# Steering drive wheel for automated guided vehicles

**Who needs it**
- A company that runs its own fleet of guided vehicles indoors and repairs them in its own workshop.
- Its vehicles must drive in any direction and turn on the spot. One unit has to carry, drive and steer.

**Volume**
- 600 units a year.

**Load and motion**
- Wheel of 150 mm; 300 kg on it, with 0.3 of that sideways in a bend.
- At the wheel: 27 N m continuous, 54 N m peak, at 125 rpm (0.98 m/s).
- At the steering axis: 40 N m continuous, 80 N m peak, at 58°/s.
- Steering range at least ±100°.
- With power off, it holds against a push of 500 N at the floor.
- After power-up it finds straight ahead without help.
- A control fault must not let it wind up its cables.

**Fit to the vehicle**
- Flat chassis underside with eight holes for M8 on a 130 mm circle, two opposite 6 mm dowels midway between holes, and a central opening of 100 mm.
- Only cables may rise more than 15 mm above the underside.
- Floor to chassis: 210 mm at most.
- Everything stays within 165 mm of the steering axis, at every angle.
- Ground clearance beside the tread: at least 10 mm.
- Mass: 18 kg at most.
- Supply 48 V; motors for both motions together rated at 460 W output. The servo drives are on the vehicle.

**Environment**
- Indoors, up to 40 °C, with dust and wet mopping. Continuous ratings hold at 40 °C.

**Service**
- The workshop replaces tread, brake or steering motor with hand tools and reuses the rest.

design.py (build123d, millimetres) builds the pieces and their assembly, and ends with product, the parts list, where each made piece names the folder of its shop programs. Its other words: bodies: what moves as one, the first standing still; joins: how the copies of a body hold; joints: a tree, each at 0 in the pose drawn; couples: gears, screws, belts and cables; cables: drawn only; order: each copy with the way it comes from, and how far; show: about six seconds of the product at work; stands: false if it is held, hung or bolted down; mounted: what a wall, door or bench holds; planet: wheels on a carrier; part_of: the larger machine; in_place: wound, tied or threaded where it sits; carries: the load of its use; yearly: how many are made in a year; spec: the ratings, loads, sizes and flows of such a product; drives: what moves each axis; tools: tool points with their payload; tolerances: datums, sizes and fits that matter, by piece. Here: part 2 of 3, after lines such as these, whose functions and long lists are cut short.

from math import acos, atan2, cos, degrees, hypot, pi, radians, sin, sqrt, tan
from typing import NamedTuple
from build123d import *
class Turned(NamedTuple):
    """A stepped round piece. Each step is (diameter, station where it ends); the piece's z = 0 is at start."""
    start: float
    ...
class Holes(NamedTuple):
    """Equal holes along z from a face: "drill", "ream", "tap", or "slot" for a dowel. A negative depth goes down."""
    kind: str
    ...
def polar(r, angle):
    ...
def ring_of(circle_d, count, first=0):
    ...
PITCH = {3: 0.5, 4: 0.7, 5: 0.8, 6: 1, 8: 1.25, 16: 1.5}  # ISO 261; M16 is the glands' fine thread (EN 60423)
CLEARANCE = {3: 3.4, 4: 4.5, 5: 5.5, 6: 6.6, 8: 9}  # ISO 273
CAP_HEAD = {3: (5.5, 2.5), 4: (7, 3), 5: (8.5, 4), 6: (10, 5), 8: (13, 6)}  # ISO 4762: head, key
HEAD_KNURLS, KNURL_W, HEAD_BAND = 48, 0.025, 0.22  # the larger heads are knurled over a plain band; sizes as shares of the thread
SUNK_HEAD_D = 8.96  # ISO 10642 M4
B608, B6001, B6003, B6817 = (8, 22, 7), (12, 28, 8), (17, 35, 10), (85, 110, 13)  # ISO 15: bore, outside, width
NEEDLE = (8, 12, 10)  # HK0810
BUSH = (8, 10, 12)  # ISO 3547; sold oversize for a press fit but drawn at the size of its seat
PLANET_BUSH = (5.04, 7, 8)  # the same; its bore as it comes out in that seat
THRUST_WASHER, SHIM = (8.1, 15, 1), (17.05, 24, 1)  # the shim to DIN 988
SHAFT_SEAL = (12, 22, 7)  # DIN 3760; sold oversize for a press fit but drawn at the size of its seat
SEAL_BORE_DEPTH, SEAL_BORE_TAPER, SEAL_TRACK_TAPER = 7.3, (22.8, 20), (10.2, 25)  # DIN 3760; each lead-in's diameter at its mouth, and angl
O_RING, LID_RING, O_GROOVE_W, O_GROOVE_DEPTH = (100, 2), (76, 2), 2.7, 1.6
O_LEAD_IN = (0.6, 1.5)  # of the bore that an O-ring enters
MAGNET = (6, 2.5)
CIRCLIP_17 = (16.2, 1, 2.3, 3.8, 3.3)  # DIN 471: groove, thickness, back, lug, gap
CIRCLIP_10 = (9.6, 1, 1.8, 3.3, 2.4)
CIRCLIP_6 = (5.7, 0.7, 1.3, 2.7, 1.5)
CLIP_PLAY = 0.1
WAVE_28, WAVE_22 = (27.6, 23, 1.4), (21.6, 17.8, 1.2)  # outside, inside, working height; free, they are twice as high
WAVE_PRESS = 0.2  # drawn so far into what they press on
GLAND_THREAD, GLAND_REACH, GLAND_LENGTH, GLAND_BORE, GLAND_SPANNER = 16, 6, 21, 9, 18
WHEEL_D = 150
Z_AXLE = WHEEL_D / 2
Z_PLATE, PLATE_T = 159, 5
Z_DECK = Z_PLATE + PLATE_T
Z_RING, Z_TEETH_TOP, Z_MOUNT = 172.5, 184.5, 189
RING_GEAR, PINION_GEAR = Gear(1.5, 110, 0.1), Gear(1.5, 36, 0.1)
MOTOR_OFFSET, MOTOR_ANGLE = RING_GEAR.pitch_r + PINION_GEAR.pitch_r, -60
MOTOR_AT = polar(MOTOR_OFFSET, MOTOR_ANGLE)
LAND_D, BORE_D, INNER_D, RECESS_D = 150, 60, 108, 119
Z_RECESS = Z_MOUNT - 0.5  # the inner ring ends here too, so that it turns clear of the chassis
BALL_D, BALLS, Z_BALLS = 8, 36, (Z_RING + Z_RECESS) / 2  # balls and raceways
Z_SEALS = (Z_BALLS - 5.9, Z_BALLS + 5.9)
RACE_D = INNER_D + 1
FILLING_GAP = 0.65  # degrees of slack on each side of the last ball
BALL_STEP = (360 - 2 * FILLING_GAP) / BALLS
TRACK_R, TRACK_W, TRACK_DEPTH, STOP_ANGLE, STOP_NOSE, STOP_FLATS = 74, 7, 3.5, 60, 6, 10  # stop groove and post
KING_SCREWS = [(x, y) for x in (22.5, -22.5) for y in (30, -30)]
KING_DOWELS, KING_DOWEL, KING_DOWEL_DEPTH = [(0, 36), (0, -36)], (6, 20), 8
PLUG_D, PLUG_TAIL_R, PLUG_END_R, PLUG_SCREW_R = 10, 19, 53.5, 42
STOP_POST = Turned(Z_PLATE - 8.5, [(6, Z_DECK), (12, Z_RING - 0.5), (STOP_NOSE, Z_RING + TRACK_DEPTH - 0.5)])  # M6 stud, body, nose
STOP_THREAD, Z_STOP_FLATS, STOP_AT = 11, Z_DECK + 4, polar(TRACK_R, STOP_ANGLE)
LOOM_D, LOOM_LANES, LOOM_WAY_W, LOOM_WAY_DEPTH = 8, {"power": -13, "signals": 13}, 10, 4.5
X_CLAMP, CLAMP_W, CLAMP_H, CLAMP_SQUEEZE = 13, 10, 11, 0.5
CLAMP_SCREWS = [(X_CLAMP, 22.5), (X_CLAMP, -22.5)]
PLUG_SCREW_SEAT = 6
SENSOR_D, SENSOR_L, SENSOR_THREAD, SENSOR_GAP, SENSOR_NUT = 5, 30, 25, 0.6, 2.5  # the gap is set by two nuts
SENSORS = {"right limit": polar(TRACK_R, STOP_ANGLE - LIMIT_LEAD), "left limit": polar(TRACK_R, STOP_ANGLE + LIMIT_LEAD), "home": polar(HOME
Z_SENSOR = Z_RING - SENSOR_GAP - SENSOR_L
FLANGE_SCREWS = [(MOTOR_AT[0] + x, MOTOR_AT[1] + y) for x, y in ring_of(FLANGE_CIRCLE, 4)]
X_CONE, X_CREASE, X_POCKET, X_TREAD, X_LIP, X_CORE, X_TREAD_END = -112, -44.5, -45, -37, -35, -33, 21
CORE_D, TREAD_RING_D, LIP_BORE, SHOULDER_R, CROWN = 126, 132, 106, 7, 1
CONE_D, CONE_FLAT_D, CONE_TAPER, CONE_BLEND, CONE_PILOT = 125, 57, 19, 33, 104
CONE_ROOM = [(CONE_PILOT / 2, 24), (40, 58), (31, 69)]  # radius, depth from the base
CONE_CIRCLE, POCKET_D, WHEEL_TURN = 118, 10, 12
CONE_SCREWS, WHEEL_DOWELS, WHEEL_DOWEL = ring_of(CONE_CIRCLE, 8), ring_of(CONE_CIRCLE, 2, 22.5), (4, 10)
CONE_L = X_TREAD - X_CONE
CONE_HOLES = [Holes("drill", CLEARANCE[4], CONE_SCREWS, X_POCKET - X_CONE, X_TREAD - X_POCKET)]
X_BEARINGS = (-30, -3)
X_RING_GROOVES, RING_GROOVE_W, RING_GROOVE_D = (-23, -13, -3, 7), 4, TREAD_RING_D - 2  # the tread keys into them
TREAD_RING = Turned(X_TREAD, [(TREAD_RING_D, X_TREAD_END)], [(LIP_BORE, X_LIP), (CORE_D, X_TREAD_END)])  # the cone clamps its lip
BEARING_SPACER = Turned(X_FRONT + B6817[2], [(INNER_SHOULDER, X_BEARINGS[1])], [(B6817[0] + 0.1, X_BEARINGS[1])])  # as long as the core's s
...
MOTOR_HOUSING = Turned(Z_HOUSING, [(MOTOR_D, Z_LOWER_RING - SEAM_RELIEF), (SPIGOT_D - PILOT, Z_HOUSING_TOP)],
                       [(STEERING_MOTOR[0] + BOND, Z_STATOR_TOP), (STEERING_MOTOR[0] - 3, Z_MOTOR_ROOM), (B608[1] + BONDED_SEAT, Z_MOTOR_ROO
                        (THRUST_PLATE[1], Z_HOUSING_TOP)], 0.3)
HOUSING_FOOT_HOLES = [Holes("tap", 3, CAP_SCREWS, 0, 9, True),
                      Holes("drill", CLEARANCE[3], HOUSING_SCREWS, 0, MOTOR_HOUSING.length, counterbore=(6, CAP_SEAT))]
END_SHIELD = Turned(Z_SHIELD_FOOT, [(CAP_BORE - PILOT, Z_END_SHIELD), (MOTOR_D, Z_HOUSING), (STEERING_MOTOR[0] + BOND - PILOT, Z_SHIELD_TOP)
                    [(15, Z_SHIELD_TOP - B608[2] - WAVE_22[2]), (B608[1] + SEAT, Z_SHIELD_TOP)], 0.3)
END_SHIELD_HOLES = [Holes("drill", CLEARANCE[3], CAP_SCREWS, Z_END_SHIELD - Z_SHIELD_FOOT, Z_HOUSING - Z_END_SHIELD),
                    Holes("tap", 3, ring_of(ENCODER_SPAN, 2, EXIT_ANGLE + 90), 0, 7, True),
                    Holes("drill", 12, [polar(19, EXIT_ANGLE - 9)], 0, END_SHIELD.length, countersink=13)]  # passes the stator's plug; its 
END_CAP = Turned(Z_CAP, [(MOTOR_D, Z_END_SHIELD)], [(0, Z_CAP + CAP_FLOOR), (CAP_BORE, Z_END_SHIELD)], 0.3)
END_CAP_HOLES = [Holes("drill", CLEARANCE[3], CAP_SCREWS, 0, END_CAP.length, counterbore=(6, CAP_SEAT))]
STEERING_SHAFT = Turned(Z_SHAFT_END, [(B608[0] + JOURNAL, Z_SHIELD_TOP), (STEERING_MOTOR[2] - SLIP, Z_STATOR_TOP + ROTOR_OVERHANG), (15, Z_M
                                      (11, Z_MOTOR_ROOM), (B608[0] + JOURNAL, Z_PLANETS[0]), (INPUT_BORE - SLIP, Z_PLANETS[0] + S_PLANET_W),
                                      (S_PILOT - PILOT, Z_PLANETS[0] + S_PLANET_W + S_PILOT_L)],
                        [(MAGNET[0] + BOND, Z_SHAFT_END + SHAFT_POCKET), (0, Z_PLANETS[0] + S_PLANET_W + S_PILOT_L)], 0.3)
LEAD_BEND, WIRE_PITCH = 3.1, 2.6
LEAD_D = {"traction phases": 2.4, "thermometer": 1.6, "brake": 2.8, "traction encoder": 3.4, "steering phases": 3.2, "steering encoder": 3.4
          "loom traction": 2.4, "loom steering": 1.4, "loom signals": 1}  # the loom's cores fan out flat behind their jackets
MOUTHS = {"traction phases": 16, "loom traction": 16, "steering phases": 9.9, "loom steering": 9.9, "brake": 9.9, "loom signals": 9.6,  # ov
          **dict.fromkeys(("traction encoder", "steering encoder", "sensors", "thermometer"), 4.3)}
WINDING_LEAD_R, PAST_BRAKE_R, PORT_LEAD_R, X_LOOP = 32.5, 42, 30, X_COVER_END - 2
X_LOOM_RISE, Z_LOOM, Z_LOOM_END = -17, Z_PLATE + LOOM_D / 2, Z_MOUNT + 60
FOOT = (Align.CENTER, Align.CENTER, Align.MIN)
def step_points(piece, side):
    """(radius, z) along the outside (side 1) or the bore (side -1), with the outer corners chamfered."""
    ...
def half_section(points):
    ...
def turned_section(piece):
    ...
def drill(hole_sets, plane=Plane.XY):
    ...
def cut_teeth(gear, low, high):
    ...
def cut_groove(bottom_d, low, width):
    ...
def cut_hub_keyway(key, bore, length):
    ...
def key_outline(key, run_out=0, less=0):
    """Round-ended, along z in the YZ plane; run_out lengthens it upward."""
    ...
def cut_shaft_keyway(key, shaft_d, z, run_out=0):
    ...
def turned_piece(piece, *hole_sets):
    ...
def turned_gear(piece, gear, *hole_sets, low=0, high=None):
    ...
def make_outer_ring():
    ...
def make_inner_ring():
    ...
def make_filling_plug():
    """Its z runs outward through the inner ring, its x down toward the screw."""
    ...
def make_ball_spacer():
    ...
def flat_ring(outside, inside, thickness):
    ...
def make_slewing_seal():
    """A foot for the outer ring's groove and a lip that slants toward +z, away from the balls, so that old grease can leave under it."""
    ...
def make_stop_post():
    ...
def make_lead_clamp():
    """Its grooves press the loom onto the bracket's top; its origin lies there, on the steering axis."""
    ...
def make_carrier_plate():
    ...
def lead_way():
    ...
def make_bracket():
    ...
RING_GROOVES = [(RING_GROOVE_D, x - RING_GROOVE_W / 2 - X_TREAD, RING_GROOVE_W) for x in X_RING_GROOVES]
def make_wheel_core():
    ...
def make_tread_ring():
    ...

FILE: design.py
def tread_section():
    half = (X_TREAD_END - X_TREAD) / 2
    side_r = WHEEL_D / 2 - half * tan(radians(CROWN))
    r, lip = TREAD_RING_D / 2, TREAD_RING.edge  # it fills the ring's chamfers and grooves
    with BuildSketch(Plane.XZ) as section:
        with BuildLine():
            Polyline((side_r, half), (r - lip, half), (r, half - lip), (r, lip - half), (r - lip, -half), (side_r, -half))
            ThreePointArc((side_r, -half), (WHEEL_D / 2, 0), (side_r, half))
        make_face()
        fillet(section.vertices().group_by(Axis.X)[-1], SHOULDER_R)
        with Locations(*[(d / 2, low - half) for d, low, _ in RING_GROOVES]):
            Rectangle(TREAD_RING_D - RING_GROOVE_D, RING_GROOVE_W, align=(Align.MIN, Align.MIN))
    return section.sketch


def make_tread():
    """Its origin is the middle of the wheel."""
    with BuildPart() as tread:
        revolve(tread_section(), Axis.Z)
    return tread.part


def cone_points():
    """Edge of the flat, end of the blend, the blend's centre and the crease, as (radius, z)."""
    taper, crease = radians(CONE_TAPER), (CONE_D / 2, X_CREASE - X_CONE)
    gap = (crease[0] - CONE_FLAT_D / 2) * cos(taper) - crease[1] * sin(taper)  # from the flat's edge to the taper
    turn = taper + acos(1 - gap / CONE_BLEND)
    centre = (CONE_FLAT_D / 2 - CONE_BLEND * cos(turn), CONE_BLEND * sin(turn))
    return (CONE_FLAT_D / 2, 0), (centre[0] + CONE_BLEND * cos(taper), centre[1] - CONE_BLEND * sin(taper)), centre, crease


def o_ring_mouth(d, z):
    return [(d / 2 + O_LEAD_IN[0], z), (d / 2, z - O_LEAD_IN[1])]


def cone_inside():
    return o_ring_mouth(CONE_PILOT, CONE_L) + [(r, CONE_L - deep) for r, deep in CONE_ROOM] + [(0, CONE_L - CONE_ROOM[-1][1])]


def make_cone():
    flat, blend, _, crease = cone_points()
    with BuildPart() as cone:
        with BuildSketch(Plane.XZ):
            with BuildLine():
                RadiusArc(flat, blend, -CONE_BLEND)
                Polyline(blend, crease, (CONE_D / 2, CONE_L), *cone_inside(), (0, 0), flat)
            make_face()
        revolve(axis=Axis.Z)
        with Locations(*CONE_SCREWS):
            Cylinder(POCKET_D / 2, X_POCKET - X_CONE, align=FOOT, mode=Mode.SUBTRACT)
        drill(CONE_HOLES)
    return cone.part


def make_bearing_spacer():
    return turned_piece(BEARING_SPACER)


# ---- Traction reducer and motor
def make_ring_gear():
    with BuildPart() as ring:
        revolve(turned_section(ANNULUS_RING), Axis.Z)
        cut_groove(*ANNULUS_GROOVE)
        cut_teeth(ANNULUS, 0, ANNULUS_W)
        drill(ANNULUS_HOLES)
    return ring.part


def make_fixed_carrier():
    return turned_piece(FIXED_CARRIER, *FIXED_CARRIER_HOLES)


def make_floating_carrier():
    return turned_piece(FLOATING_CARRIER, *FLOATING_CARRIER_HOLES)


def make_planet_pin():
    return turned_piece(PLANET_PIN)


def make_traction_planet():
    return turned_gear(TRACTION_PLANET, PLANET)


def make_second_sun():
    return turned_gear(SECOND_SUN, SUN, low=CARRIER_T)


def keyed_gear(piece, gear, key):
    with BuildPart() as part:
        revolve(turned_section(piece), Axis.Z)
        cut_teeth(gear, 0, piece.length)
        cut_hub_keyway(key, piece.inside[0][0], piece.length)
    return part.part


def make_input_sun():
    return keyed_gear(INPUT_SUN, SUN, SUN_KEY)


def make_spindle():
    return turned_piece(SPINDLE, *SPINDLE_FRONT_HOLES, *SPINDLE_REAR_HOLES)


def make_brake_shield():
    with BuildPart() as shield:
        revolve(turned_section(BRAKE_SHIELD), Axis.Z)
        with BuildSketch():
            Circle(COIL_ROOM_D / 2)
            Circle(BEARING_BOSS_D / 2, mode=Mode.SUBTRACT)
        extrude(amount=X_COIL_POCKET - X_SHIELD, mode=Mode.SUBTRACT)
        extrude(lead_way(), amount=BRAKE_SHIELD.length, mode=Mode.SUBTRACT)
        drill(BRAKE_SHIELD_HOLES)
    return shield.part


SUN_CLIP_GROOVE = (CIRCLIP_6[0], X_INPUT_SUN - CIRCLIP_6[1] - CLIP_PLAY - TRACTION_SHAFT.start, CIRCLIP_6[1] + CLIP_PLAY)
BRAKE_CLIP_GROOVE = (CIRCLIP_10[0], X_BRAKE + BRAKE_HUB - TRACTION_SHAFT.start, CIRCLIP_10[1] + CLIP_PLAY)


def make_traction_shaft():
    with BuildPart() as shaft:
        revolve(turned_section(TRACTION_SHAFT), Axis.Z)
        cut_groove(*SUN_CLIP_GROOVE)
        cut_groove(*BRAKE_CLIP_GROOVE)
        cut_shaft_keyway(SUN_KEY, INPUT_BORE, X_SUN_KEY - TRACTION_SHAFT.start)
        cut_shaft_keyway(BRAKE_KEY, BRAKE_BORE, X_BRAKE_KEY - TRACTION_SHAFT.start)
    return shaft.part


def cover_inside():
    return step_points(REAR_COVER, -1)[:-2] + o_ring_mouth(BOX_BORE, REAR_COVER.length)[::-1]


def gland_plane(angle):
    """Its z points out through the wall, its x along the axle."""
    return Plane(origin=(0, 0, X_GLANDS - X_COVER), x_dir=(0, 0, 1), z_dir=(*polar(1, angle), 0))


def make_rear_cover():
    with BuildPart() as cover:
        revolve(half_section(step_points(REAR_COVER, 1) + cover_inside()[::-1]), Axis.Z)
        extrude(lead_way(), amount=X_LEAD_WAY_END - X_COVER, mode=Mode.SUBTRACT)
        drill([*REAR_COVER_HOLES, COVER_COUNTERBORES, LID_THREADS])
        for angle, holes in GLAND_HOLES.items():
            with Locations(gland_plane(angle).offset(holes.face)):
                Box(GLAND_FLAT_W, FLANGE_D, FLANGE_D / 2, align=FOOT, mode=Mode.SUBTRACT)
            drill([holes], gland_plane(angle))
    return cover.part


def make_terminal_lid():
    with BuildPart() as lid:
        revolve(turned_section(LID), Axis.Z)
        cut_groove(*LID_GROOVE)
        drill(LID_HOLES)
    return lid.part


# ---- Steering gearmotor
def make_pinion():
    return keyed_gear(PINION, PINION_GEAR, PINION_KEY)


def make_output_flange():
    return turned_piece(OUTPUT_FLANGE, *OUTPUT_FLANGE_HOLES, *OUTPUT_FLANGE_DOWELS)


OUTPUT_CLIP_GROOVE = (CIRCLIP_17[0], Z_DECK - OUTPUT_SHAFT.start, CIRCLIP_17[1] + CLIP_PLAY)


def make_output_shaft():
    """One piece with the third carrier."""
    top = OUTPUT_SHAFT.length
    with BuildPart() as shaft:
        revolve(turned_section(OUTPUT_SHAFT), Axis.Z)
        revolve(half_section([(0, top), (CENTRE_HOLE_D / 2, top), (0, top - CENTRE_HOLE_D / 2 / tan(radians(30)))]), Axis.Z, mode=Mode.SUBTRACT)
        cut_groove(*OUTPUT_CLIP_GROOVE)
        cut_shaft_keyway(PINION_KEY, OUTPUT_D, Z_PINION_KEY - OUTPUT_SHAFT.start, PINION_KEY[0])
        drill(S_PIN_HOLES)
    return shaft.part


def make_upper_ring_housing():
    return turned_gear(UPPER_RING, S_ANNULUS, *UPPER_RING_HOLES)


def make_lower_ring_housing():
    return turned_gear(LOWER_RING, S_ANNULUS, *LOWER_RING_HOLES)


def make_steering_carrier():
    return turned_piece(STEERING_CARRIER, *S_PIN_HOLES)


def make_steering_sun():
    return turned_gear(STEERING_SUN, S_SUN, low=S_CARRIER_T, high=S_SUN_TOP)


def make_motor_pinion():
    return keyed_gear(MOTOR_PINION, S_SUN, MOTOR_KEY)


def make_steering_planet():
    return turned_gear(STEERING_PLANET, S_PLANET)


def make_thrust_plate():
    with BuildPart() as plate:
        add(flat_ring(*THRUST_PLATE))
        drill([Holes("drill", CLEARANCE[3], HOUSING_SCREWS, 0, THRUST_PLATE[2])])
    return plate.part


def make_motor_housing():
    return turned_piece(MOTOR_HOUSING, *HOUSING_FOOT_HOLES)

def make_end_shield():
    return turned_piece(END_SHIELD, *END_SHIELD_HOLES)


def make_end_cap():
    with BuildPart() as cap:
        with BuildSketch(Plane.XZ) as section:
            with BuildLine():
                Polyline((MOTOR_D / 2, 0), *step_points(END_CAP, 1)[2:], *step_points(END_CAP, -1)[::-1], close=True)
            make_face()
            fillet(section.vertices().group_by(Axis.Y)[0].sort_by(Axis.X)[-1], CAP_ROUND)
        revolve(axis=Axis.Z)
        drill(END_CAP_HOLES)
        rim = Plane(Location((*polar(LEAD_SEAL_R, EXIT_ANGLE), END_CAP.length), (0, 0, EXIT_ANGLE)))
        with BuildSketch(rim):
            Rectangle(MOTOR_D - CAP_BORE, NOTCH_W)
        extrude(amount=-NOTCH_DEPTH, mode=Mode.SUBTRACT)
        with BuildSketch(rim):
            SlotCenterToCenter(LEAD_SEAL[0], SEAL_POCKET_W, rotation=90)
        extrude(amount=-SEAL_POCKET_DEPTH, mode=Mode.SUBTRACT)
    return cap.part


def lead_seal_outline():
    """A slit leads from its top down to each lead's hole."""
    with BuildSketch() as outline:
        Rectangle(*LEAD_SEAL[:2], align=(Align.CENTER, Align.MIN))
        for name, across in EXIT_LANES.items():
            with Locations((across, Z_EXIT - Z_END_SHIELD + SEAL_POCKET_DEPTH)):
                Circle(LEAD_D[name] / 2, mode=Mode.SUBTRACT)
                Rectangle(LEAD_SEAL_SLIT, LEAD_SEAL[1], align=(Align.CENTER, Align.MIN), mode=Mode.SUBTRACT)
    return outline.sketch


def make_lead_seal():
    with BuildPart() as seal:
        extrude(lead_seal_outline(), amount=LEAD_SEAL[2])
    return seal.part


def make_steering_shaft():
    with BuildPart() as shaft:
        revolve(turned_section(STEERING_SHAFT), Axis.Z)
        cut_shaft_keyway(MOTOR_KEY, INPUT_BORE, Z_MOTOR_KEY - STEERING_SHAFT.start)
    return shaft.part


def make_magnet_holder():
    return turned_piece(MAGNET_HOLDER)


# ---- Circuit boards
def encoder_outline():
    with BuildSketch() as outline:
        RectangleRounded(*ENCODER_BOARD, ENCODER_CORNER)
    return outline.sketch


def junction_outline():
    with BuildSketch() as outline:
        Circle(JUNCTION_D / 2)
        with Locations((0, JUNCTION_NOTCH[1])):  # for the leads that come through the wall
            RectangleRounded(JUNCTION_NOTCH[0], JUNCTION_D, 5, align=(Align.CENTER, Align.MIN), mode=Mode.SUBTRACT)
    return outline.sketch


def bare_board(outline, screws, *pegs):
    with BuildPart() as board:
        extrude(outline, amount=BOARD_T)
        drill([Holes("drill", 3.2, screws, 0, BOARD_T), *pegs])
    return board.part


def make_encoder_board():
    return bare_board(encoder_outline(), ring_of(ENCODER_SPAN, 2))


def make_junction_board():
    return bare_board(junction_outline(), JUNCTION_SCREWS, Holes("drill", 3, SOCKET_PEGS, 0, BOARD_T))


# ---- Bought parts
def hex_socket(across, z, depth):
    with BuildSketch(Plane.XY.offset(z)) as socket:
        RegularPolygon(across / 2, 6, major_radius=False)
    extrude(socket.sketch, amount=-depth, mode=Mode.SUBTRACT)


def make_cap_screw(d, length, knurled=False):
    head, key = CAP_HEAD[d]
    tip, band, knurl = 0.12 * d, HEAD_BAND * d, KNURL_W * d
    foot = [(head / 2 - knurl, 0), (head / 2 - knurl, band), (head / 2, band + knurl)] if knurled else [(head / 2, 0)]
    with BuildPart() as screw:
        revolve(half_section([(0, -length), (d / 2 - tip, -length), (d / 2, tip - length), (d / 2, 0), *foot, (head / 2, d), (0, d)]), Axis.Z)
        fillet(screw.edges().group_by(Axis.Z)[-1], tip)
        hex_socket(key, d, 0.55 * d)
        if knurled:
            with BuildSketch():
                with PolarLocations(head / 2, HEAD_KNURLS):
                    Rectangle(knurl, knurl, rotation=45)
            extrude(amount=d, mode=Mode.SUBTRACT)
    return screw.part


def make_sunk_screw(length):
    with BuildPart() as screw:
        revolve(half_section([(0, -length), (1.6, -length), (2, 0.4 - length), (2, 2 - SUNK_HEAD_D / 2), (SUNK_HEAD_D / 2, 0), (0, 0)]), Axis.Z)
        hex_socket(2.5, 0, 1.8)
    return screw.part


def make_sleeve(bore, outside, length, edge=0.3):
    return turned_piece(Turned(0, [(outside, length)], [(bore, length)] if bore else (), edge))


def make_dowel(d, length):
    return make_sleeve(0, d, length, d / 10)


def ball_row(bore, outside, width, play):
    with BuildSketch(Plane.XZ) as row:
        with Locations(((bore + outside) / 4, width / 2)):
            Circle(0.14 * (outside - bore) + play)
    return row.sketch


def make_bearing_inner(bore, outside, width):
    with BuildPart() as ring:
        revolve(turned_section(Turned(0, [(bore + 0.32 * (outside - bore), width)], [(bore, width)], 0.3)), Axis.Z)
        revolve(ball_row(bore, outside, width, 0.02), Axis.Z, mode=Mode.SUBTRACT)
    return ring.part


def make_bearing_outer(bore, outside, width):
    """With its row of balls and both seals, which lie a little below the faces."""
    inner, lip = bore / 2 + 0.16 * (outside - bore) + 0.05, outside / 2 - 0.14 * (outside - bore)
    rim = step_points(Turned(0, [(outside, width)], edge=0.3), 1)
    with BuildPart() as ring:
        revolve(half_section(rim + [(lip, width), (lip, width - 0.3), (inner, width - 0.3), (inner, 0.3), (lip, 0.3), (lip, 0)]), Axis.Z)
        revolve(ball_row(bore, outside, width, 0), Axis.Z)
    return ring.part


def make_ball():
    with BuildPart() as ball:
        Sphere(BALL_D / 2)
    return ball.part


def make_key(key, square_end=False):
    with BuildPart() as part:
        extrude(key_outline(key, key[0] * square_end), amount=key[0], dir=(1, 0, 0))
        if square_end:
            split(bisect_by=Plane.XY.offset(key[1] / 2), keep=Keep.BOTTOM)
    return part.part


def make_circlip(groove, thickness, back, lug, gap):
    inner = groove / 2
    with BuildPart() as clip:
        with BuildSketch():
            with Locations((0, 0.2 * back)):
                Circle(inner + 0.8 * back)
            with Locations((0, -0.6 * inner)):
                Rectangle(gap + 1.8 * lug, inner + lug, align=(Align.CENTER, Align.MAX))
            Circle(inner + lug, mode=Mode.INTERSECT)
            Circle(inner, mode=Mode.SUBTRACT)
            Rectangle(gap, inner + 2 * lug, align=(Align.CENTER, Align.MAX), mode=Mode.SUBTRACT)
            across = gap / 2 + 0.45 * lug
            down = sqrt((inner + 0.55 * lug) ** 2 - across ** 2)
            with Locations((-across, -down), (across, -down)):
                Circle(0.22 * lug, mode=Mode.SUBTRACT)
        extrude(amount=thickness)
    return clip.part


def make_wave_washer(outside, inside, height, thickness=0.3):
    wave = (height + WAVE_PRESS - thickness) / 2
    rims = [Edge.make_spline([(*polar(d / 2, a), wave + wave * cos(radians(3 * a))) for a in range(0, 360, 10)], periodic=True) for d in (inside, outside)]
    with BuildPart() as washer:
        extrude(Face.make_surface_from_curves(*rims), amount=thickness, dir=(0, 0, 1))
    return washer.part


def make_shaft_seal():
    r, wall, w = SHAFT_SEAL[0] / 2, (SHAFT_SEAL[1] - SHAFT_SEAL[0]) / 2, SHAFT_SEAL[2]
    case = [(0.93, 0), (1, 0.1), (1, 0.9), (0.93, 1), (0.76, 1), (0.72, 0.95), (0.72, 0.28)]
    lip = [(0.3, 0.28), (0.25, 0.42), (0.3, 0.56), (0.4, 0.62), (0.36, 0.88), (0.23, 0.95), (0, 0.72), (0.2, 0.28), (0.22, 0)]
    with BuildPart() as seal:
        revolve(half_section([(r + a * wall, b * w) for a, b in case] + [(r + a * w, b * w) for a, b in lip]), Axis.Z)
    return seal.part


def make_o_ring(bore, cord):
    with BuildPart() as ring:
        Torus((bore + cord) / 2, cord / 2)
    return ring.part


def make_stator(outside, bore, _, stack):
    with BuildPart() as stator:
        revolve(turned_section(Turned(0, [(outside, stack)], [(bore, stack)], 0.2)), Axis.Z)
        with PolarLocations(bore / 2, 12):
            Box(2.4, 1.6, stack, align=FOOT, mode=Mode.SUBTRACT)  # slot mouths
    return stator.part


def make_winding(outside, bore, *_):
    """The coil ends on one face of the stack."""
    with BuildPart() as coils:
        revolve(turned_section(Turned(0, [(outside - 5, WINDING)], [(bore + 3, WINDING)], 1.2)), Axis.Z)
        with Locations((0, 0, 1.5)):
            with PolarLocations((outside + bore) / 4, 12):
                Box((outside - bore) / 2, 1, WINDING, align=FOOT, mode=Mode.SUBTRACT)
    return coils.part


def make_rotor(_, bore, shaft, stack):
    length = stack + 2 * ROTOR_OVERHANG
    with BuildPart() as rotor:
        revolve(turned_section(Turned(0, [(bore - 2 * AIR_GAP, length)], [(shaft, length)], 0.3)), Axis.Z)
        with PolarLocations(bore / 2 - AIR_GAP, 10):
            Box(5, 0.6, length, align=FOOT, mode=Mode.SUBTRACT)  # between the magnets
    return rotor.part


def make_brake_body():
    """Coil body, armature and the three sleeves that stand on the friction face."""
    with BuildPart() as body:
        revolve(turned_section(Turned(0, [(BRAKE_D - 1, BRAKE_ARMATURE), (BRAKE_D, BRAKE_L - BRAKE_DISC)], [(19, BRAKE_L - BRAKE_DISC)])), Axis.Z)
        with Locations(*BRAKE_SCREWS):
            Cylinder(3.5, BRAKE_DISC, align=(Align.CENTER, Align.CENTER, Align.MAX))
        drill([Holes("drill", 4.3, BRAKE_SCREWS, -BRAKE_DISC, BRAKE_L)])
    return body.part


def make_brake_disc():
    with BuildPart() as disc:
        revolve(turned_section(Turned(0, [(57, BRAKE_DISC), (18, BRAKE_HUB)], [(BRAKE_BORE, BRAKE_HUB)], 0.3)), Axis.Z)
        cut_hub_keyway(BRAKE_KEY, BRAKE_BORE, BRAKE_HUB)
    return disc.part


def make_grease_nipple():
    with BuildPart() as nipple:
        revolve(half_section([(1.25, -5.5), (2.4, -5.5), (3, -4.9), (3, 3), (2.45, 4.4), (2.45, 5.8), (3.25, 6.8), (3.25, 7.9), (1.6, 10.5), (0, 10.5), (0, 3), (1.25, 3)]), Axis.Z)
        with BuildSketch():
            RegularPolygon(3.5, 6, major_radius=False)
            Circle(1.25, mode=Mode.SUBTRACT)
        extrude(amount=3)
    return nipple.part


def make_gland():
    with BuildPart() as gland:
        revolve(turned_section(Turned(-GLAND_REACH, [(GLAND_THREAD, 0), (GLAND_SPANNER - 1, GLAND_LENGTH)], [(GLAND_BORE, GLAND_LENGTH)])), Axis.Z)
        for z, high in ((0, 5), (6, 7.5)):  # body and dome nut
            with BuildSketch(Plane.XY.offset(GLAND_REACH + z)):
                RegularPolygon(GLAND_SPANNER / 2, 6, major_radius=False)
                Circle(GLAND_THREAD / 2 - 1, mode=Mode.SUBTRACT)
            extrude(amount=high)
    return gland.part


def make_sensor():
    """The lead leaves at z = 0; it looks up."""
    return turned_piece(Turned(0, [(SENSOR_D - 0.7, SENSOR_L - SENSOR_THREAD), (SENSOR_D, SENSOR_L)], edge=0.3))


def make_nut(d, across, height, collar=0):
    """Chamfered hexagon; a nylon-insert nut has a collar on top."""
    corner, bevel = across / sqrt(3), 0.1 * d
    with BuildPart() as nut:
        with BuildSketch():
            RegularPolygon(corner, 6)
        extrude(amount=height)
        revolve(half_section([(d / 2, 0), (across / 2, 0), (corner + 0.1, bevel), (corner + 0.1, height - bevel), (across / 2, height), (d / 2, height)]),
                Axis.Z, mode=Mode.INTERSECT)
        if collar:
            top = height + collar
            revolve(half_section([(d / 2, height), (0.47 * across, height), (0.47 * across, top - 0.7), (0.4 * across, top), (d / 2, top)]), Axis.Z)
    return nut.part


# ---- Places
FLIP = Rot(180, 0, 0)


def on_axle(x, turn=0):
    """z along the axle at station x; x points up, then turned toward -y."""
    return Plane(origin=(x, 0, Z_AXLE), x_dir=(0, 0, 1), z_dir=(1, 0, 0)).location * Rot(0, 0, turn)


def on_motor(z, turn=0):
    return Location((*MOTOR_AT, z), (0, 0, turn))


def each(place, spots):
    return [place * Pos(x, y, 0) for x, y in spots]


def planet_places(place, orbit_d, planet, ring, carrier_turn, ring_turn=0):
    """Three planets, each turned to mesh with the ring."""
    angles = [carrier_turn + 120 * k for k in range(3)]
    return [place * Location((*polar(orbit_d / 2, a), 0), (0, 0, a + ring.teeth / planet.teeth * (ring_turn - a))) for a in angles]


def sun_turn(sun, planet, ring, carrier_turn, ring_turn=0):
    return (180 * (1 + planet.teeth) + (sun.teeth + ring.teeth) * carrier_turn - ring.teeth * ring_turn) / sun.teeth % (360 / sun.teeth)


FLOATING_TURN, S_TURNS = 60, (15, 55, PINION_TURN)
SHAFT_TURN = sun_turn(SUN, PLANET, ANNULUS, FLOATING_TURN, WHEEL_TURN)
S_SUN_TURNS = [sun_turn(S_SUN, S_PLANET, S_ANNULUS, turn) for turn in S_TURNS]
TRACTION_PLANETS = (planet_places(on_axle(X_FIXED_CARRIER - END_PLAY - PLANET_W), ORBIT_D, PLANET, ANNULUS, 0, WHEEL_TURN)
                    + planet_places(on_axle(X_FIRST_PLANETS), ORBIT_D, PLANET, ANNULUS, FLOATING_TURN, WHEEL_TURN))
STEERING_PLANETS = [place for z, turn in zip(Z_PLANETS, S_TURNS) for place in planet_places(on_motor(z), S_ORBIT_D, S_PLANET, S_ANNULUS, turn)]
BALL_ANGLES = [0] + [FILLING_GAP + BALL_STEP * k for k in range(1, BALLS)]
SPACER_ANGLES = [FILLING_GAP + BALL_STEP * (k + 0.5) for k in range(BALLS)]
PLUG_PLACE = Plane(origin=(PLUG_TAIL_R, 0, Z_BALLS), x_dir=(0, 0, -1), z_dir=(1, 0, 0)).location
TRACTION_ENCODER = on_axle(X_COVER_FLOOR - BOARD_SPACER, -90) * FLIP
STEERING_ENCODER = on_motor(Z_SHIELD_FOOT - BOARD_SPACER - BOARD_T, EXIT_ANGLE + 90)
ENCODER_SCREWS = ring_of(ENCODER_SPAN, 2)
SHAFT_ENDS = [on_axle(X_SHAFT_END), on_motor(Z_SHAFT_END) * FLIP]
X_JUNCTION = X_BOX_FLOOR + JUNCTION_SPACER
GLANDS = [place for angle, holes in GLAND_HOLES.items() for place in each(on_axle(X_COVER) * gland_plane(angle).offset(holes.face - GLAND_REACH).location, holes.spots)]
LEAD_SEAL_PLACE = on_motor(Z_END_SHIELD - SEAL_POCKET_DEPTH, EXIT_ANGLE) * Plane.YZ.offset(LEAD_SEAL_R - LEAD_SEAL[2] / 2).location

if __name__ == "__main__":
    ball, ball_spacer, slewing_seal, sensor, gland = make_ball(), make_ball_spacer(), make_slewing_seal(), make_sensor(), make_gland()
    traction_planet, planet_pin, needle_bearing = make_traction_planet(), make_planet_pin(), make_sleeve(*NEEDLE)
    steering_planet, steering_sun, steering_carrier, planet_dowel = make_steering_planet(), make_steering_sun(), make_steering_carrier(), make_dowel(*S_PIN)
    planet_bush, shim = make_sleeve(*PLANET_BUSH, 0.2), make_sleeve(*SHIM, 0.1)
    inner_6817, outer_6817 = make_bearing_inner(*B6817), make_bearing_outer(*B6817)
    inner_6001, outer_6001 = make_bearing_inner(*B6001), make_bearing_outer(*B6001)
    inner_6003, outer_6003 = make_bearing_inner(*B6003), make_bearing_outer(*B6003)
    inner_608, outer_608 = make_bearing_inner(*B608), make_bearing_outer(*B608)
    traction_winding, steering_winding = make_winding(*TRACTION_MOTOR), make_winding(*STEERING_MOTOR)
    encoder_board, magnet = make_encoder_board(), make_sleeve(0, *MAGNET, 0.15)
    long_spacer, short_spacer = make_sleeve(3.2, 6, BOARD_SPACER, 0.2), make_sleeve(3.2, 6, JUNCTION_SPACER, 0.2)
    king_dowel, wheel_dowel, sunk_m4x12 = make_dowel(*KING_DOWEL), make_dowel(*WHEEL_DOWEL), make_sunk_screw(12)
    sensor_nut, magnet_holder, gear_dowel = make_nut(SENSOR_D, 8, SENSOR_NUT), make_magnet_holder(), make_dowel(*GEAR_DOWEL)
    m3x10, m3x12, m3x16, m3x30, m3x50, m3x60 = [make_cap_screw(3, length) for length in (10, 12, 16, 30, 50, 60)]
    m4x12, m4x20, m4x40 = [make_cap_screw(4, length) for length in (12, 20, 40)]
    m5x16, m6x35, m8x40 = make_cap_screw(5, 16, knurled=True), make_cap_screw(6, 35), make_cap_screw(8, 40, knurled=True)
    assembly = Compound(children=[
        Location((0, 0, Z_RING), (0, 0, MOTOR_ANGLE)) * make_outer_ring(),  # Outer ring-1
        Location((0, 0, Z_DECK)) * make_inner_ring(),  # Inner ring-1
        *[Pos(*polar(RACE_D / 2, a), Z_BALLS) * ball for a in BALL_ANGLES],  # Ball
        *[Rot(0, 0, a) * Pos(RACE_D / 2 * cos(radians(BALL_STEP / 2)), 0, Z_BALLS) * Rot(90, 0, 0) * ball_spacer for a in SPACER_ANGLES],  # Ball spacer
        *[place * slewing_seal for place in (Pos(0, 0, Z_SEALS[0]) * FLIP, Pos(0, 0, Z_SEALS[1]))],  # Slewing seal
        PLUG_PLACE * make_filling_plug(),  # Filling plug-1
        PLUG_PLACE * FLIP * make_grease_nipple(),  # Grease nipple-1
        Location((PLUG_SCREW_R, 0, Z_DECK + PLUG_SCREW_SEAT)) * FLIP * m3x10,  # Plug screw-1
        *[place * m8x40 for place in each(Pos(0, 0, Z_RECESS), KING_SCREWS)],  # Ring screw
        *[place * king_dowel for place in each(Pos(0, 0, Z_PLATE - KING_DOWEL_DEPTH), KING_DOWELS)],  # Ring dowel
        Location((0, 0, Z_PLATE)) * make_carrier_plate(),  # Carrier plate-1
        Location((*STOP_AT, STOP_POST.start), (0, 0, STOP_ANGLE + 90)) * make_stop_post(),  # Stop post-1
        Location((*STOP_AT, Z_PLATE)) * FLIP * make_nut(6, 10, 5.2, 1.8),  # Stop nut-1
        *[place * sensor for place in each(Pos(0, 0, Z_SENSOR), SENSORS.values())],  # Proximity sensor
        *[place * sensor_nut for z in (Z_PLATE - SENSOR_NUT, Z_DECK) for place in each(Pos(0, 0, z), SENSORS.values())],  # Sensor nut
        Location((0, 0, Z_PLATE)) * make_lead_clamp(),  # Lead clamp-1
        *[place * m3x16 for place in each(Pos(0, 0, Z_PLATE + CLAMP_H), CLAMP_SCREWS)],  # Clamp screw
        on_axle(0) * make_bracket(),  # Bracket-1
        *[place * m6x35 for place in each(on_axle(LEG_SCREW_SEAT), LEG_SCREWS)],  # Spindle screw
        on_axle(X_NOSE) * make_spindle(),  # Spindle-1
        on_axle(X_SHIELD) * make_brake_shield(),  # Brake shield-1
        *[place * sunk_m4x12 for place in each(on_axle(X_LEG - 0.22), SHIELD_SCREWS)],  # Shield screw
        on_axle(X_STATOR) * make_stator(*TRACTION_MOTOR),  # Traction stator-1
        *[place * traction_winding for place in (on_axle(X_STATOR) * FLIP, on_axle(X_STATOR_END))],  # Traction winding
        on_axle(X_ROTOR) * make_rotor(*TRACTION_MOTOR),  # Traction rotor-1
        on_axle(TRACTION_SHAFT.start, SHAFT_TURN) * make_traction_shaft(),  # Traction shaft-1
        *[on_axle(x) * inner_6001 for x in (X_MOTOR_ROOM - B6001[2], X_REAR_BEARING)],  # Traction bearing inner
        *[on_axle(x) * outer_6001 for x in (X_MOTOR_ROOM - B6001[2], X_REAR_BEARING)],  # Traction bearing outer
        on_axle(X_REAR_BEARING + B6001[2]) * make_wave_washer(*WAVE_28),  # Traction wave washer-1
        on_axle(X_NOSE + SEAL_BORE_DEPTH) * FLIP * make_shaft_seal(),  # Shaft seal-1
        on_axle(X_BRAKE + BRAKE_DISC) * make_brake_body(),  # Brake body-1
        on_axle(X_BRAKE, SHAFT_TURN) * make_brake_disc(),  # Brake disc-1
        on_axle(X_BRAKE_KEY, SHAFT_TURN) * Pos(BRAKE_BORE / 2 - BRAKE_KEY[2], 0, 0) * make_key(BRAKE_KEY),  # Brake key-1
        on_axle(X_BRAKE + BRAKE_HUB) * make_circlip(*CIRCLIP_10),  # Brake circlip-1
        *[place * m4x40 for place in each(on_axle(X_BRAKE + BRAKE_L), BRAKE_SCREWS)],  # Brake screw
        on_axle(X_COVER) * make_rear_cover(),  # Rear cover-1
        *[place * m4x40 for place in each(on_axle(X_COVER_SCREWS), SHIELD_SCREWS)],  # Cover screw
        on_axle(X_JUNCTION, -90) * make_junction_board(),  # Junction board-1
        *[place * short_spacer for place in each(on_axle(X_BOX_FLOOR), JUNCTION_SCREWS)],  # Junction spacer
        *[place * m3x10 for place in each(on_axle(X_JUNCTION + BOARD_T), JUNCTION_SCREWS)],  # Junction screw
        on_axle(LID.start) * make_terminal_lid(),  # Terminal lid-1
        on_axle(LID.start + LID_GROOVE[1] + O_GROOVE_W / 2) * make_o_ring(*LID_RING),  # Lid O-ring-1
        *[place * m4x12 for place in each(on_axle(X_LID_END), LID_SCREWS)],  # Lid screw
        *[place * encoder_board for place in (TRACTION_ENCODER, STEERING_ENCODER)],  # Encoder board
        *[place * Pos(0, 0, -HOLDER_SPIGOT) * magnet_holder for place in SHAFT_ENDS],  # Magnet holder
        *[place * Pos(0, 0, HOLDER_L - MAGNET[1]) * magnet for place in SHAFT_ENDS],  # Encoder magnet
        *[place * long_spacer for place in each(TRACTION_ENCODER * FLIP, ENCODER_SCREWS) + each(STEERING_ENCODER * Pos(0, 0, BOARD_T), ENCODER_SCREWS)],  # Encoder spacer
        *[place * m3x12 for place in each(TRACTION_ENCODER * Pos(0, 0, BOARD_T), ENCODER_SCREWS) + each(STEERING_ENCODER * FLIP, ENCODER_SCREWS)],  # Encoder screw
        *[place * gland for place in GLANDS[:2]],  # Cable gland
        *[place * gland for place in GLANDS[2:]],  # Split gland
        *[on_axle(x) * inner_6817 for x in X_BEARINGS],  # Wheel bearing inner
        *[on_axle(x) * outer_6817 for x in X_BEARINGS],  # Wheel bearing outer
        on_axle(BEARING_SPACER.start) * make_bearing_spacer(),  # Bearing spacer-1
        on_axle(X_CORE, WHEEL_TURN) * make_wheel_core(),  # Wheel core-1
        on_axle(X_TREAD, WHEEL_TURN) * make_tread_ring(),  # Tread ring-1
        on_axle((X_TREAD + X_TREAD_END) / 2) * make_tread(),  # Tread-1
        on_axle(ANNULUS_RING.start, WHEEL_TURN) * make_ring_gear(),  # Ring gear-1
        *[place * wheel_dowel for place in each(on_axle(X_TREAD + 0.5, WHEEL_TURN), WHEEL_DOWELS)],  # Wheel dowel
        on_axle(X_O_RING) * make_o_ring(*O_RING),  # O-ring-1
        on_axle(X_CONE, WHEEL_TURN) * make_cone(),  # Cone-1
        *[place * FLIP * m4x20 for place in each(on_axle(X_POCKET, WHEEL_TURN), CONE_SCREWS)],  # Cone screw
        on_axle(X_FIXED_CARRIER) * make_fixed_carrier(),  # Fixed carrier-1
        *[place * FLIP * m5x16 for place in each(on_axle(X_FIXED_CARRIER), CARRIER_SCREWS)],  # Carrier screw
        on_axle(X_FIXED_CARRIER + 0.5) * Pos(*CARRIER_DOWELS[0]) * make_dowel(*CARRIER_DOWEL),  # Carrier dowel-1
        on_axle(X_FLOATING_CARRIER, FLOATING_TURN) * make_floating_carrier(),  # Floating carrier-1
        *[place * traction_planet for place in TRACTION_PLANETS],  # Traction planet
        *[place * Pos(0, 0, (PLANET_W - NEEDLE[2]) / 2) * needle_bearing for place in TRACTION_PLANETS],  # Needle bearing
        *[place * Pos(0, 0, PLANET_W + END_PLAY + PLANET_PIN.start) * planet_pin for place in TRACTION_PLANETS],  # Planet pin
        on_axle(X_FLOATING_CARRIER, sun_turn(SUN, PLANET, ANNULUS, 0, WHEEL_TURN)) * make_second_sun(),  # Second sun-1
        on_axle(X_FLOATING_CARRIER + (SECOND_SUN.length - BUSH[2]) / 2) * make_sleeve(*BUSH),  # Sun bush-1
        on_axle(X_THRUST_WASHER) * make_sleeve(*THRUST_WASHER, 0.1),  # Thrust washer-1
        on_axle(X_INPUT_SUN, SHAFT_TURN) * make_input_sun(),  # Input sun-1
        on_axle(X_SUN_KEY, SHAFT_TURN) * Pos(INPUT_BORE / 2 - SUN_KEY[2], 0, 0) * make_key(SUN_KEY),  # Sun key-1
        on_axle(X_INPUT_SUN - CIRCLIP_6[1]) * make_circlip(*CIRCLIP_6),  # Sun circlip-1
        on_motor(Z_PINION, PINION_TURN) * make_pinion(),  # Pinion-1
        on_motor(Z_PINION_KEY, PINION_TURN) * Pos(OUTPUT_D / 2 - PINION_KEY[2], 0, 0) * make_key(PINION_KEY, True),  # Pinion key-1
        on_motor(OUTPUT_SHAFT.start, PINION_TURN) * make_output_shaft(),  # Output shaft-1
        on_motor(Z_DECK, 225) * make_circlip(*CIRCLIP_17),  # Output circlip-1

        *[on_motor(z) * inner_6003 for z in Z_OUTPUT_BEARINGS],  # Output bearing inner
        *[on_motor(z) * outer_6003 for z in Z_OUTPUT_BEARINGS],  # Output bearing outer
        *[on_motor(Z_OUTPUT_BEARINGS[1] - n * SHIM[2]) * shim for n in (2, 1)],  # Bearing shim
        on_motor(OUTPUT_FLANGE.start) * make_output_flange(),  # Output flange-1
        *[place * m5x16 for place in each(Pos(0, 0, Z_DECK), FLANGE_SCREWS)],  # Gearmotor screw
        *[place * m3x50 for place in each(on_motor(Z_PLATE - TIE_SEAT), TIE_SCREWS)],  # Tie screw
        *[place * gear_dowel for place in each(on_motor(OUTPUT_FLANGE.start - GEAR_DOWEL[1] / 2), GEAR_DOWELS)],  # Gear dowel
        on_motor(UPPER_RING.start) * make_upper_ring_housing(),  # Upper ring housing-1
        on_motor(Z_LOWER_RING) * make_lower_ring_housing(),  # Lower ring housing-1
        *[place * steering_planet for place in STEERING_PLANETS],  # Steering planet
        *[place * planet_bush for place in STEERING_PLANETS],  # Planet bush
        *[place * Pos(0, 0, S_SUN_TOP - S_PIN[1]) * planet_dowel for place in STEERING_PLANETS],  # Planet dowel
        *[on_motor(z, turn) * steering_carrier for z, turn in zip(Z_CARRIERS[:2], S_TURNS)],  # Steering carrier
        *[on_motor(z, turn) * steering_sun for z, turn in zip(Z_CARRIERS, S_SUN_TURNS[1:])],  # Steering sun
        on_motor(Z_PLANETS[0], S_SUN_TURNS[0]) * make_motor_pinion(),  # Motor pinion-1
        on_motor(Z_MOTOR_KEY, S_SUN_TURNS[0]) * Pos(INPUT_BORE / 2 - MOTOR_KEY[2], 0, 0) * make_key(MOTOR_KEY),  # Motor key-1
        on_motor(Z_HOUSING_TOP) * make_thrust_plate(),  # Thrust plate-1
        on_motor(Z_HOUSING) * make_motor_housing(),  # Motor housing-1
        *[place * FLIP * m3x60 for place in each(on_motor(Z_HOUSING + CAP_SEAT), HOUSING_SCREWS)],  # Housing screw
        on_motor(Z_STATOR) * make_stator(*STEERING_MOTOR),  # Steering stator-1
        *[place * steering_winding for place in (on_motor(Z_STATOR) * FLIP, on_motor(Z_STATOR_TOP))],  # Steering winding
        on_motor(Z_STATOR - ROTOR_OVERHANG) * make_rotor(*STEERING_MOTOR),  # Steering rotor-1
        on_motor(Z_SHAFT_END, S_SUN_TURNS[0]) * make_steering_shaft(),  # Steering shaft-1
        *[on_motor(z) * inner_608 for z in (Z_MOTOR_ROOM, Z_SHIELD_TOP - B608[2])],  # Steering bearing inner
        *[on_motor(z) * outer_608 for z in (Z_MOTOR_ROOM, Z_SHIELD_TOP - B608[2])],  # Steering bearing outer
        on_motor(Z_SHIELD_TOP - B608[2] - WAVE_22[2]) * make_wave_washer(*WAVE_22),  # Steering wave washer-1
        on_motor(Z_SHIELD_FOOT) * make_end_shield(),  # End shield-1
        on_motor(Z_CAP) * make_end_cap(),  # End cap-1
        LEAD_SEAL_PLACE * make_lead_seal(),  # Lead seal-1
        *[place * FLIP * m3x30 for place in each(on_motor(Z_CAP + CAP_SEAT), CAP_SCREWS)],  # Cap screw
    ])


def copies(name, *numbers):
    return [f"{name}-{n}" for n in numbers]


def every(name, count):
    return copies(name, *range(1, count + 1))


def made(name, material, finish):
    return {name: {"folder": name.lower().replace(" ", "_"), "material": material, "finish": finish}}


def bought(what, material, finish, grams, **more):
    return {"bought": what, "material": material, "finish": finish, "grams": grams, **more}


def screw(size):
    return {"bought": size, "finish": "blackened steel"}


def male_thread(d, pitch, low, high):
    return [{"male": True, "d": d, "pitch": pitch, "from": [0, 0, low], "to": [0, 0, high]}]


def put(names, way=None, travel=40):
    step = {"put": [names] if isinstance(names, str) else names}
    return {**step, "from": way, "travel": travel} if way else step


def feed(name, angle):
    """A ball or spacer goes in through the filling hole and rolls round the raceway to its place."""
    step = {"put": [name], "path": [[-RACE_D / 2, 0, 0], [0, 0, 30]]}
    return {**step, "turn": {"at": [0, 0, Z_BALLS], "axis": UP, "angle": -angle if angle <= 180 else 360 - angle}} if angle else step


def hinge(name, on, at, axis):
    return {"name": name, "type": "hinge", "on": on, "moves": name, "at": [round(v, 4) for v in at], "axis": axis}


def mesh(follows, drive, ratio, follower, driver):
    return {"follows": follows, "drive": drive, "ratio": ratio, "between": [follower, driver]}


def cable(d, finish, *corners):
    """Straight runs on the steering frame, their corners rounded to LEAD_BEND diameters."""
    points = [Vector(corner) for corner in corners]
    ways = [(b - a).normalized() for a, b in zip(points, points[1:])]
    through = [(points[0], ways[0])]
    for at, before, after in zip(points[1:], ways, ways[1:]):
        back = LEAD_BEND * d * tan(radians(before.get_angle(after)) / 2)
        through += [(at - before * back, before), (at + after * back, after)]
    through.append((points[-1], ways[-1]))
    return {"d": d, "finish": finish, "through": [["steering frame", [round(v, 2) for v in at], [round(v, 3) for v in way]] for at, way in through]}


def by_axle(x, y, up):
    return x, y, Z_AXLE + up


def by_exit(along, across, z):
    """A point measured from the gearmotor's axis, along and across the notch in its cap."""
    return (on_motor(z, EXIT_ANGLE) * Pos(along, across)).position


def plugged(name, finish, way, x=X_LOOP, aside=(0, 0)):
    """A lead that follows its way into the terminal room, runs out toward the lid, across, and straight into its socket."""
    _, y, z = way[-1]
    socket = [v + more for v, more in zip(SOCKETS[name], aside)]
    return cable(LEAD_D[name], finish, *way, (x, y, z), by_axle(x, *socket), by_axle(X_JUNCTION + BOARD_T + MOUTHS[name], *socket))


def stator_lead(name, colour, y, aside=0):
    """From the coil ends along the lead way, over the brake and through the port in the rear cover's wall."""
    stations = [(X_COILS_END, WINDING_LEAD_R), (X_COILS_END + 4, WINDING_LEAD_R), (X_BRAKE + 2, PAST_BRAKE_R),
                (X_BRAKE + BRAKE_L + 2, PAST_BRAKE_R), (X_COVER_FLOOR - 2, PORT_LEAD_R)]
    return plugged(name, f"{colour} plastic", [by_axle(x, y, r) for x, r in stations], aside=(aside, 0))


def traction_encoder_lead():
    x = X_COVER_FLOOR - BOARD_SPACER - BOARD_T - 2
    return plugged("traction encoder", "grey plastic", [by_axle(x, 0, ENCODER_BOARD[1] / 2 - 1), by_axle(x, 0, PORT_R - 4.5)], X_LOOP - 3)


def steering_lead(name, finish, start, up):
    """Out through the cap's seal, up behind the gearmotor and in at the near split gland."""
    outside = [by_exit(MOTOR_D / 2 + 15, EXIT_LANES[name], Z_EXIT), by_axle(X_GLANDS, -84, up)]
    return plugged(name, finish, [*start, *outside, by_axle(X_GLANDS, 11 - BOX_BORE / 2, up)], X_LOOP - 1)


def sensor_lead(n):
    """Down out of the sensor, round behind the leg and in at the far split gland."""
    (x, y), up = list(SENSORS.values())[n], WIRE_PITCH * (n - 1)
    z, far = Z_SENSOR - 9 - 4 * n, 80 - up
    way = [(x, y, Z_SENSOR), (x, y, z), (X_GLANDS, far, z - 15), by_axle(X_GLANDS, far, up), by_axle(X_GLANDS, BOX_BORE / 2 - 8, up)]
    return plugged("sensors", "grey plastic", way, X_LOOP - 6 + up, (0, up))


JACKET_END = BOX_BORE / 2 - 4


def loom(y, finish):
    """From its gland up into the plate's slot, under the inner ring and the clamp, and up the bore to twist about the steering axis."""
    fixed = cable(LOOM_D, finish, by_axle(X_GLANDS, y, JACKET_END), (X_GLANDS, y, Z_LOOM + 2.3), (BORE_D / 2 + 10, y, Z_LOOM),
                  (X_LOOM_RISE, y, Z_LOOM), (X_LOOM_RISE, y, Z_MOUNT))
    return {**fixed, "through": fixed["through"] + [["mounting ring", [0, round(y / 3, 1), Z_LOOM_END], UP]]}


def loom_cores(name, y, x=X_LOOP):
    return plugged(name, "black plastic", [by_axle(X_GLANDS, y, JACKET_END), by_axle(X_GLANDS, y, JACKET_END - 10)], x)


UP, DOWN, BACK, FRONT, FAR, NEAR = [0, 0, 1], [0, 0, -1], [1, 0, 0], [-1, 0, 0], [0, 1, 0], [0, -1, 0]
CROMO, C45, CASE, ALUMINIUM = "alloy steel 42CrMo4", "steel C45", "case-hardening steel 16MnCr5", "aluminium 6061-T6"
TRACTION_SET = "frameless brushless motor 76 x 35, 48 V, 400 W, 3000 rpm, 1.27 N m, with a Pt1000 in its winding"
STEERING_SET = "frameless brushless motor 46 x 24, 48 V, 60 W, 3000 rpm, 0.19 N m"
BRAKE = "power-off holding brake, spring-closed, 2 N m, 24 V, 15 W"
WHEEL_BEARING = "sealed ball bearing 6817-2RS C3, 85 x 110 x 13"
GLAND_MALE = male_thread(GLAND_THREAD, PITCH[GLAND_THREAD], 0, GLAND_REACH)
LEG_PAINT = "#3c3f45 paint"
BUSH_METAL = "mild steel strip with sintered bronze and PTFE lining"
FLOOR = [(X_TREAD + X_TREAD_END) / 2, 0, 0]
STAGE, S_STAGE = 1 + ANNULUS.teeth / SUN.teeth, 1 + S_ANNULUS.teeth / S_SUN.teeth
FILLING_ORDER = sorted(zip(every("Ball", BALLS) + every("Ball spacer", BALLS), BALL_ANGLES + SPACER_ANGLES), key=lambda item: abs(item[1] - 180))
S_CARRIER_BODIES = ["first steering carrier", "second steering carrier", "pinion"]
S_SUNS = ["Motor pinion-1", "Steering sun-1", "Steering sun-2"]


def bearing(name, n):
    return [f"{name} bearing inner-{n}", f"{name} bearing outer-{n}"]


def planet_groups(first):
    """Three traction planets, each on its needle bearing and headed pin."""
    return [step for n in range(first, first + 3) for step in (
        {"group": f"planet {n}", "steps": [put(f"Traction planet-{n}"), put(f"Needle bearing-{n}", FRONT, 15)]},
        put(f"@planet {n}", FRONT, 20), put(f"Planet pin-{n}", FRONT, 25))]


def stage_numbers(k):
    return range(3 * k + 1, 3 * k + 4)


def steering_planets(k):
    """A stage's three planets are bushed, then stood one by one between its sun and ring, before their carrier comes down."""
    return [step for n in stage_numbers(k) for step in (
        {"group": f"bushed planet {n}", "steps": [put(f"Steering planet-{n}"), put(f"Planet bush-{n}", UP, 15)]}, put(f"@bushed planet {n}", UP))]


def planet_dowels(k):
    return put(copies("Planet dowel", *stage_numbers(k)), DOWN, 20)


product = {
    "name": "Horizontal AGV steering drive wheel, 150 mm",
    "yearly": 600,
    # All 42CrMo4 is bought quenched and tempered, and the bracket's iron is EN-GJS-700-2; both go by their plain names
    # The stack, coil ends and rotor of a motor, the two rings of a bearing and the halves of the brake are each bought as one unit.
    "pieces": {
        **made("Outer ring", CROMO, "blackened steel"), **made("Inner ring", CROMO, "blackened steel"),
        **made("Filling plug", C45, "blackened steel"), **made("Ball spacer", "PA6", "white plastic"),
        **made("Slewing seal", "rubber NBR", "black rubber"), **made("Carrier plate", "structural steel S355", "blackened steel"),
        **made("Bracket", "ductile iron", LEG_PAINT), **made("Spindle", CROMO, "steel"), **made("Brake shield", C45, "blackened steel"),
        **made("Traction shaft", CROMO, "steel"), **made("Rear cover", ALUMINIUM, LEG_PAINT), **made("Bearing spacer", C45, "steel"),
        **made("Wheel core", C45, "steel"), **made("Tread ring", C45, "steel"), **made("Cone", ALUMINIUM, "polished aluminium"),
        **made("Tread", "rubber", "#dfa42c plastic"),
        **made("Ring gear", CROMO, "steel"), **made("Fixed carrier", C45, "steel"), **made("Floating carrier", C45, "steel"),
        **made("Traction planet", CASE, "steel"), **made("Planet pin", CASE, "steel"), **made("Second sun", CASE, "steel"), **made("Input sun", CASE, "steel"),
        **made("Pinion", CROMO, "blackened steel"), **made("Output shaft", CROMO, "steel"), **made("Output flange", ALUMINIUM, "polished aluminium"),
        **made("Upper ring housing", CROMO, "#565a64 paint"), **made("Lower ring housing", CROMO, "#565a64 paint"),
        **made("Steering planet", CASE, "steel"), **made("Steering sun", CASE, "steel"), **made("Motor pinion", CASE, "steel"),
        **made("Steering carrier", C45, "steel"), **made("Thrust plate", "spring steel", "steel"), **made("Steering shaft", CROMO, "steel"),
        **made("Motor housing", ALUMINIUM, "polished aluminium"), **made("End shield", ALUMINIUM, "polished aluminium"),
        **made("Stop post", CROMO, "blackened steel"), **made("Lead clamp", "PA12", "black plastic"), **made("Magnet holder", "brass C360", "brass"),
        **made("End cap", ALUMINIUM, "polished aluminium"), **made("Encoder board", "FR4", "green"), **made("Junction board", "FR4", "green"),
        **made("Terminal lid", ALUMINIUM, LEG_PAINT), **made("Lead seal", "rubber NBR", "black rubber"),
        "Ball": {"bought": "BALL 8"},
        "Grease nipple": bought("brass grease nipple with M6 thread and cone head", "brass", "brass", 3.3, threads=male_thread(6, 1, -5.5, 0)),
        "Proximity sensor": bought("inductive proximity sensor M5 x 0.5 x 30, flush, 1.5 mm, 24 V, PNP, normally closed", "stainless steel 303", "steel", 4,
                                   threads=male_thread(SENSOR_D, 0.5, SENSOR_L - SENSOR_THREAD, SENSOR_L)),
        "Sensor nut": {"bought": "ISO4035 M5x0.5"}, "Stop nut": {"bought": "ISO7040 M6"},
        "Cable gland": bought("brass cable gland M16 x 1.5, cable 5 to 9 mm, IP68, with screen contact", "brass", "nickel", 25.6, threads=GLAND_MALE),
        "Split gland": bought("split cable gland M16 x 1.5 with a slit insert for two or three plugged leads, nylon, IP65", "PA6", "black plastic", 6, threads=GLAND_MALE),
        "Traction stator": bought(TRACTION_SET, "laminated silicon steel, copper", "steel", 750),
        "Traction winding": bought(TRACTION_SET, "copper, potted", "copper", 60),
        "Traction rotor": bought(TRACTION_SET, "steel with neodymium magnets", "nickel", 330),
        "Steering stator": bought(STEERING_SET, "laminated silicon steel, copper", "steel", 190),
        "Steering winding": bought(STEERING_SET, "copper, potted", "copper", 16),
        "Steering rotor": bought(STEERING_SET, "steel with bonded magnets", "nickel", 70),
        "Brake body": bought(BRAKE, "mild steel S235", "zinc steel", 597),
        "Brake disc": bought(BRAKE, "steel hub, aluminium disc with linings", "black linings", 53),
        "Wheel bearing inner": bought(WHEEL_BEARING, "bearing steel", "ground steel", 105),
        "Wheel bearing outer": bought(WHEEL_BEARING, "bearing steel", "ground steel", 165),
        "Traction bearing inner": {"bought": "BEARING 6001"}, "Traction bearing outer": {"bought": "BEARING 6001"},
        "Output bearing inner": {"bought": "BEARING 6003"}, "Output bearing outer": {"bought": "BEARING 6003"},
        "Steering bearing inner": {"bought": "BEARING 608"}, "Steering bearing outer": {"bought": "BEARING 608"},
        "Needle bearing": bought("drawn cup needle bearing HK0810, 8 x 12 x 10", "bearing steel", "bright steel", 3),
        "Sun bush": bought("wrapped composite bush 8 x 10 x 12", BUSH_METAL, "tin-plated steel", 2.5),
        "Planet bush": bought("wrapped composite bush 5 x 7 x 8", BUSH_METAL, "tin-plated steel", 1.1),
        "Thrust washer": bought("thrust washer 8 x 15 x 1, sintered bronze", "sintered bronze", "bronze", 0.85),
        "Bearing shim": bought("shim ring 17 x 24 x 1, steel, DIN 988", "steel strip, cold rolled", "steel", 1.77),
        "Traction wave washer": bought("wave spring washer for bearing 6001, 27.6 x 23 x 0.3, 40 N", "spring steel", "bright steel", 0.43, flexible=True),
        "Steering wave washer": bought("wave spring washer for bearing 608, 21.6 x 17.8 x 0.3", "spring steel", "bright steel", 0.28, flexible=True),
        "Shaft seal": bought("rotary shaft seal 12 x 22 x 7, type A, nbr", "rubber", "black rubber", 4.1),
        "O-ring": {"bought": "ORING 100x2"}, "Lid O-ring": {"bought": "ORING 76x2"},
        "Encoder magnet": {"bought": "MAGNET 6x2.5"},  # magnetised across its diameter
        "Encoder spacer": bought("aluminium spacer M3 x 5, plain", "aluminium", "aluminium", 0.27),
        "Junction spacer": bought("aluminium spacer M3 x 3, plain", "aluminium", "aluminium", 0.16),
        "Sun key": bought("round-ended key 2 x 2 x 14 to DIN 6885", C45, "steel", 0.43),
        "Brake key": bought("round-ended key 3 x 3 x 10 to DIN 6885", C45, "steel", 0.66),
        "Pinion key": bought("key 5 x 5 x 12 to DIN 6885, form AB", C45, "steel", 2.2),
        "Motor key": bought("round-ended key 2 x 2 x 6 to DIN 6885", C45, "steel", 0.17),
        "Sun circlip": bought("shaft circlip DIN 471 6 x 0.7, groove 5.7 x 0.8", "spring steel", "blackened spring steel", 0.15),
        "Brake circlip": bought("shaft circlip DIN 471 10 x 1, groove 9.6 x 1.1", "spring steel", "blackened spring steel", 0.43),
        "Output circlip": bought("shaft circlip DIN 471 17 x 1, groove 16.2 x 1.1", "spring steel", "blackened spring steel", 0.83),
        "Planet dowel": bought("hardened dowel pin 5 x 12, ground to h6", "bearing steel 100Cr6, hardened", "ground steel", 1.8),
        "Ring dowel": {"bought": "ISO2338 6x20"}, "Gear dowel": {"bought": "ISO2338 3x8"},
        "Wheel dowel": {"bought": "ISO2338 4x10"}, "Carrier dowel": {"bought": "ISO2338 5x16"},
        "Ring screw": screw("ISO4762 M8x40"), "Spindle screw": screw("ISO4762 M6x35"), "Carrier screw": screw("ISO4762 M5x16"),
        "Gearmotor screw": screw("ISO4762 M5x16"), "Brake screw": screw("ISO4762 M4x40"), "Cone screw": screw("ISO4762 M4x20"),
        "Cover screw": screw("ISO4762 M4x40"), "Shield screw": screw("ISO10642 M4x12"), "Tie screw": screw("ISO4762 M3x50"), "Housing screw": screw("ISO4762 M3x60"),
        "Cap screw": screw("ISO4762 M3x30"), "Encoder screw": screw("ISO4762 M3x12"), "Junction screw": screw("ISO4762 M3x10"),
        "Clamp screw": screw("ISO4762 M3x16"), "Plug screw": screw("ISO4762 M3x10"), "Lid screw": screw("ISO4762 M4x12"),
    },
    "bodies": {
        "mounting ring": ["Outer ring-1", *every("Slewing seal", 2)],
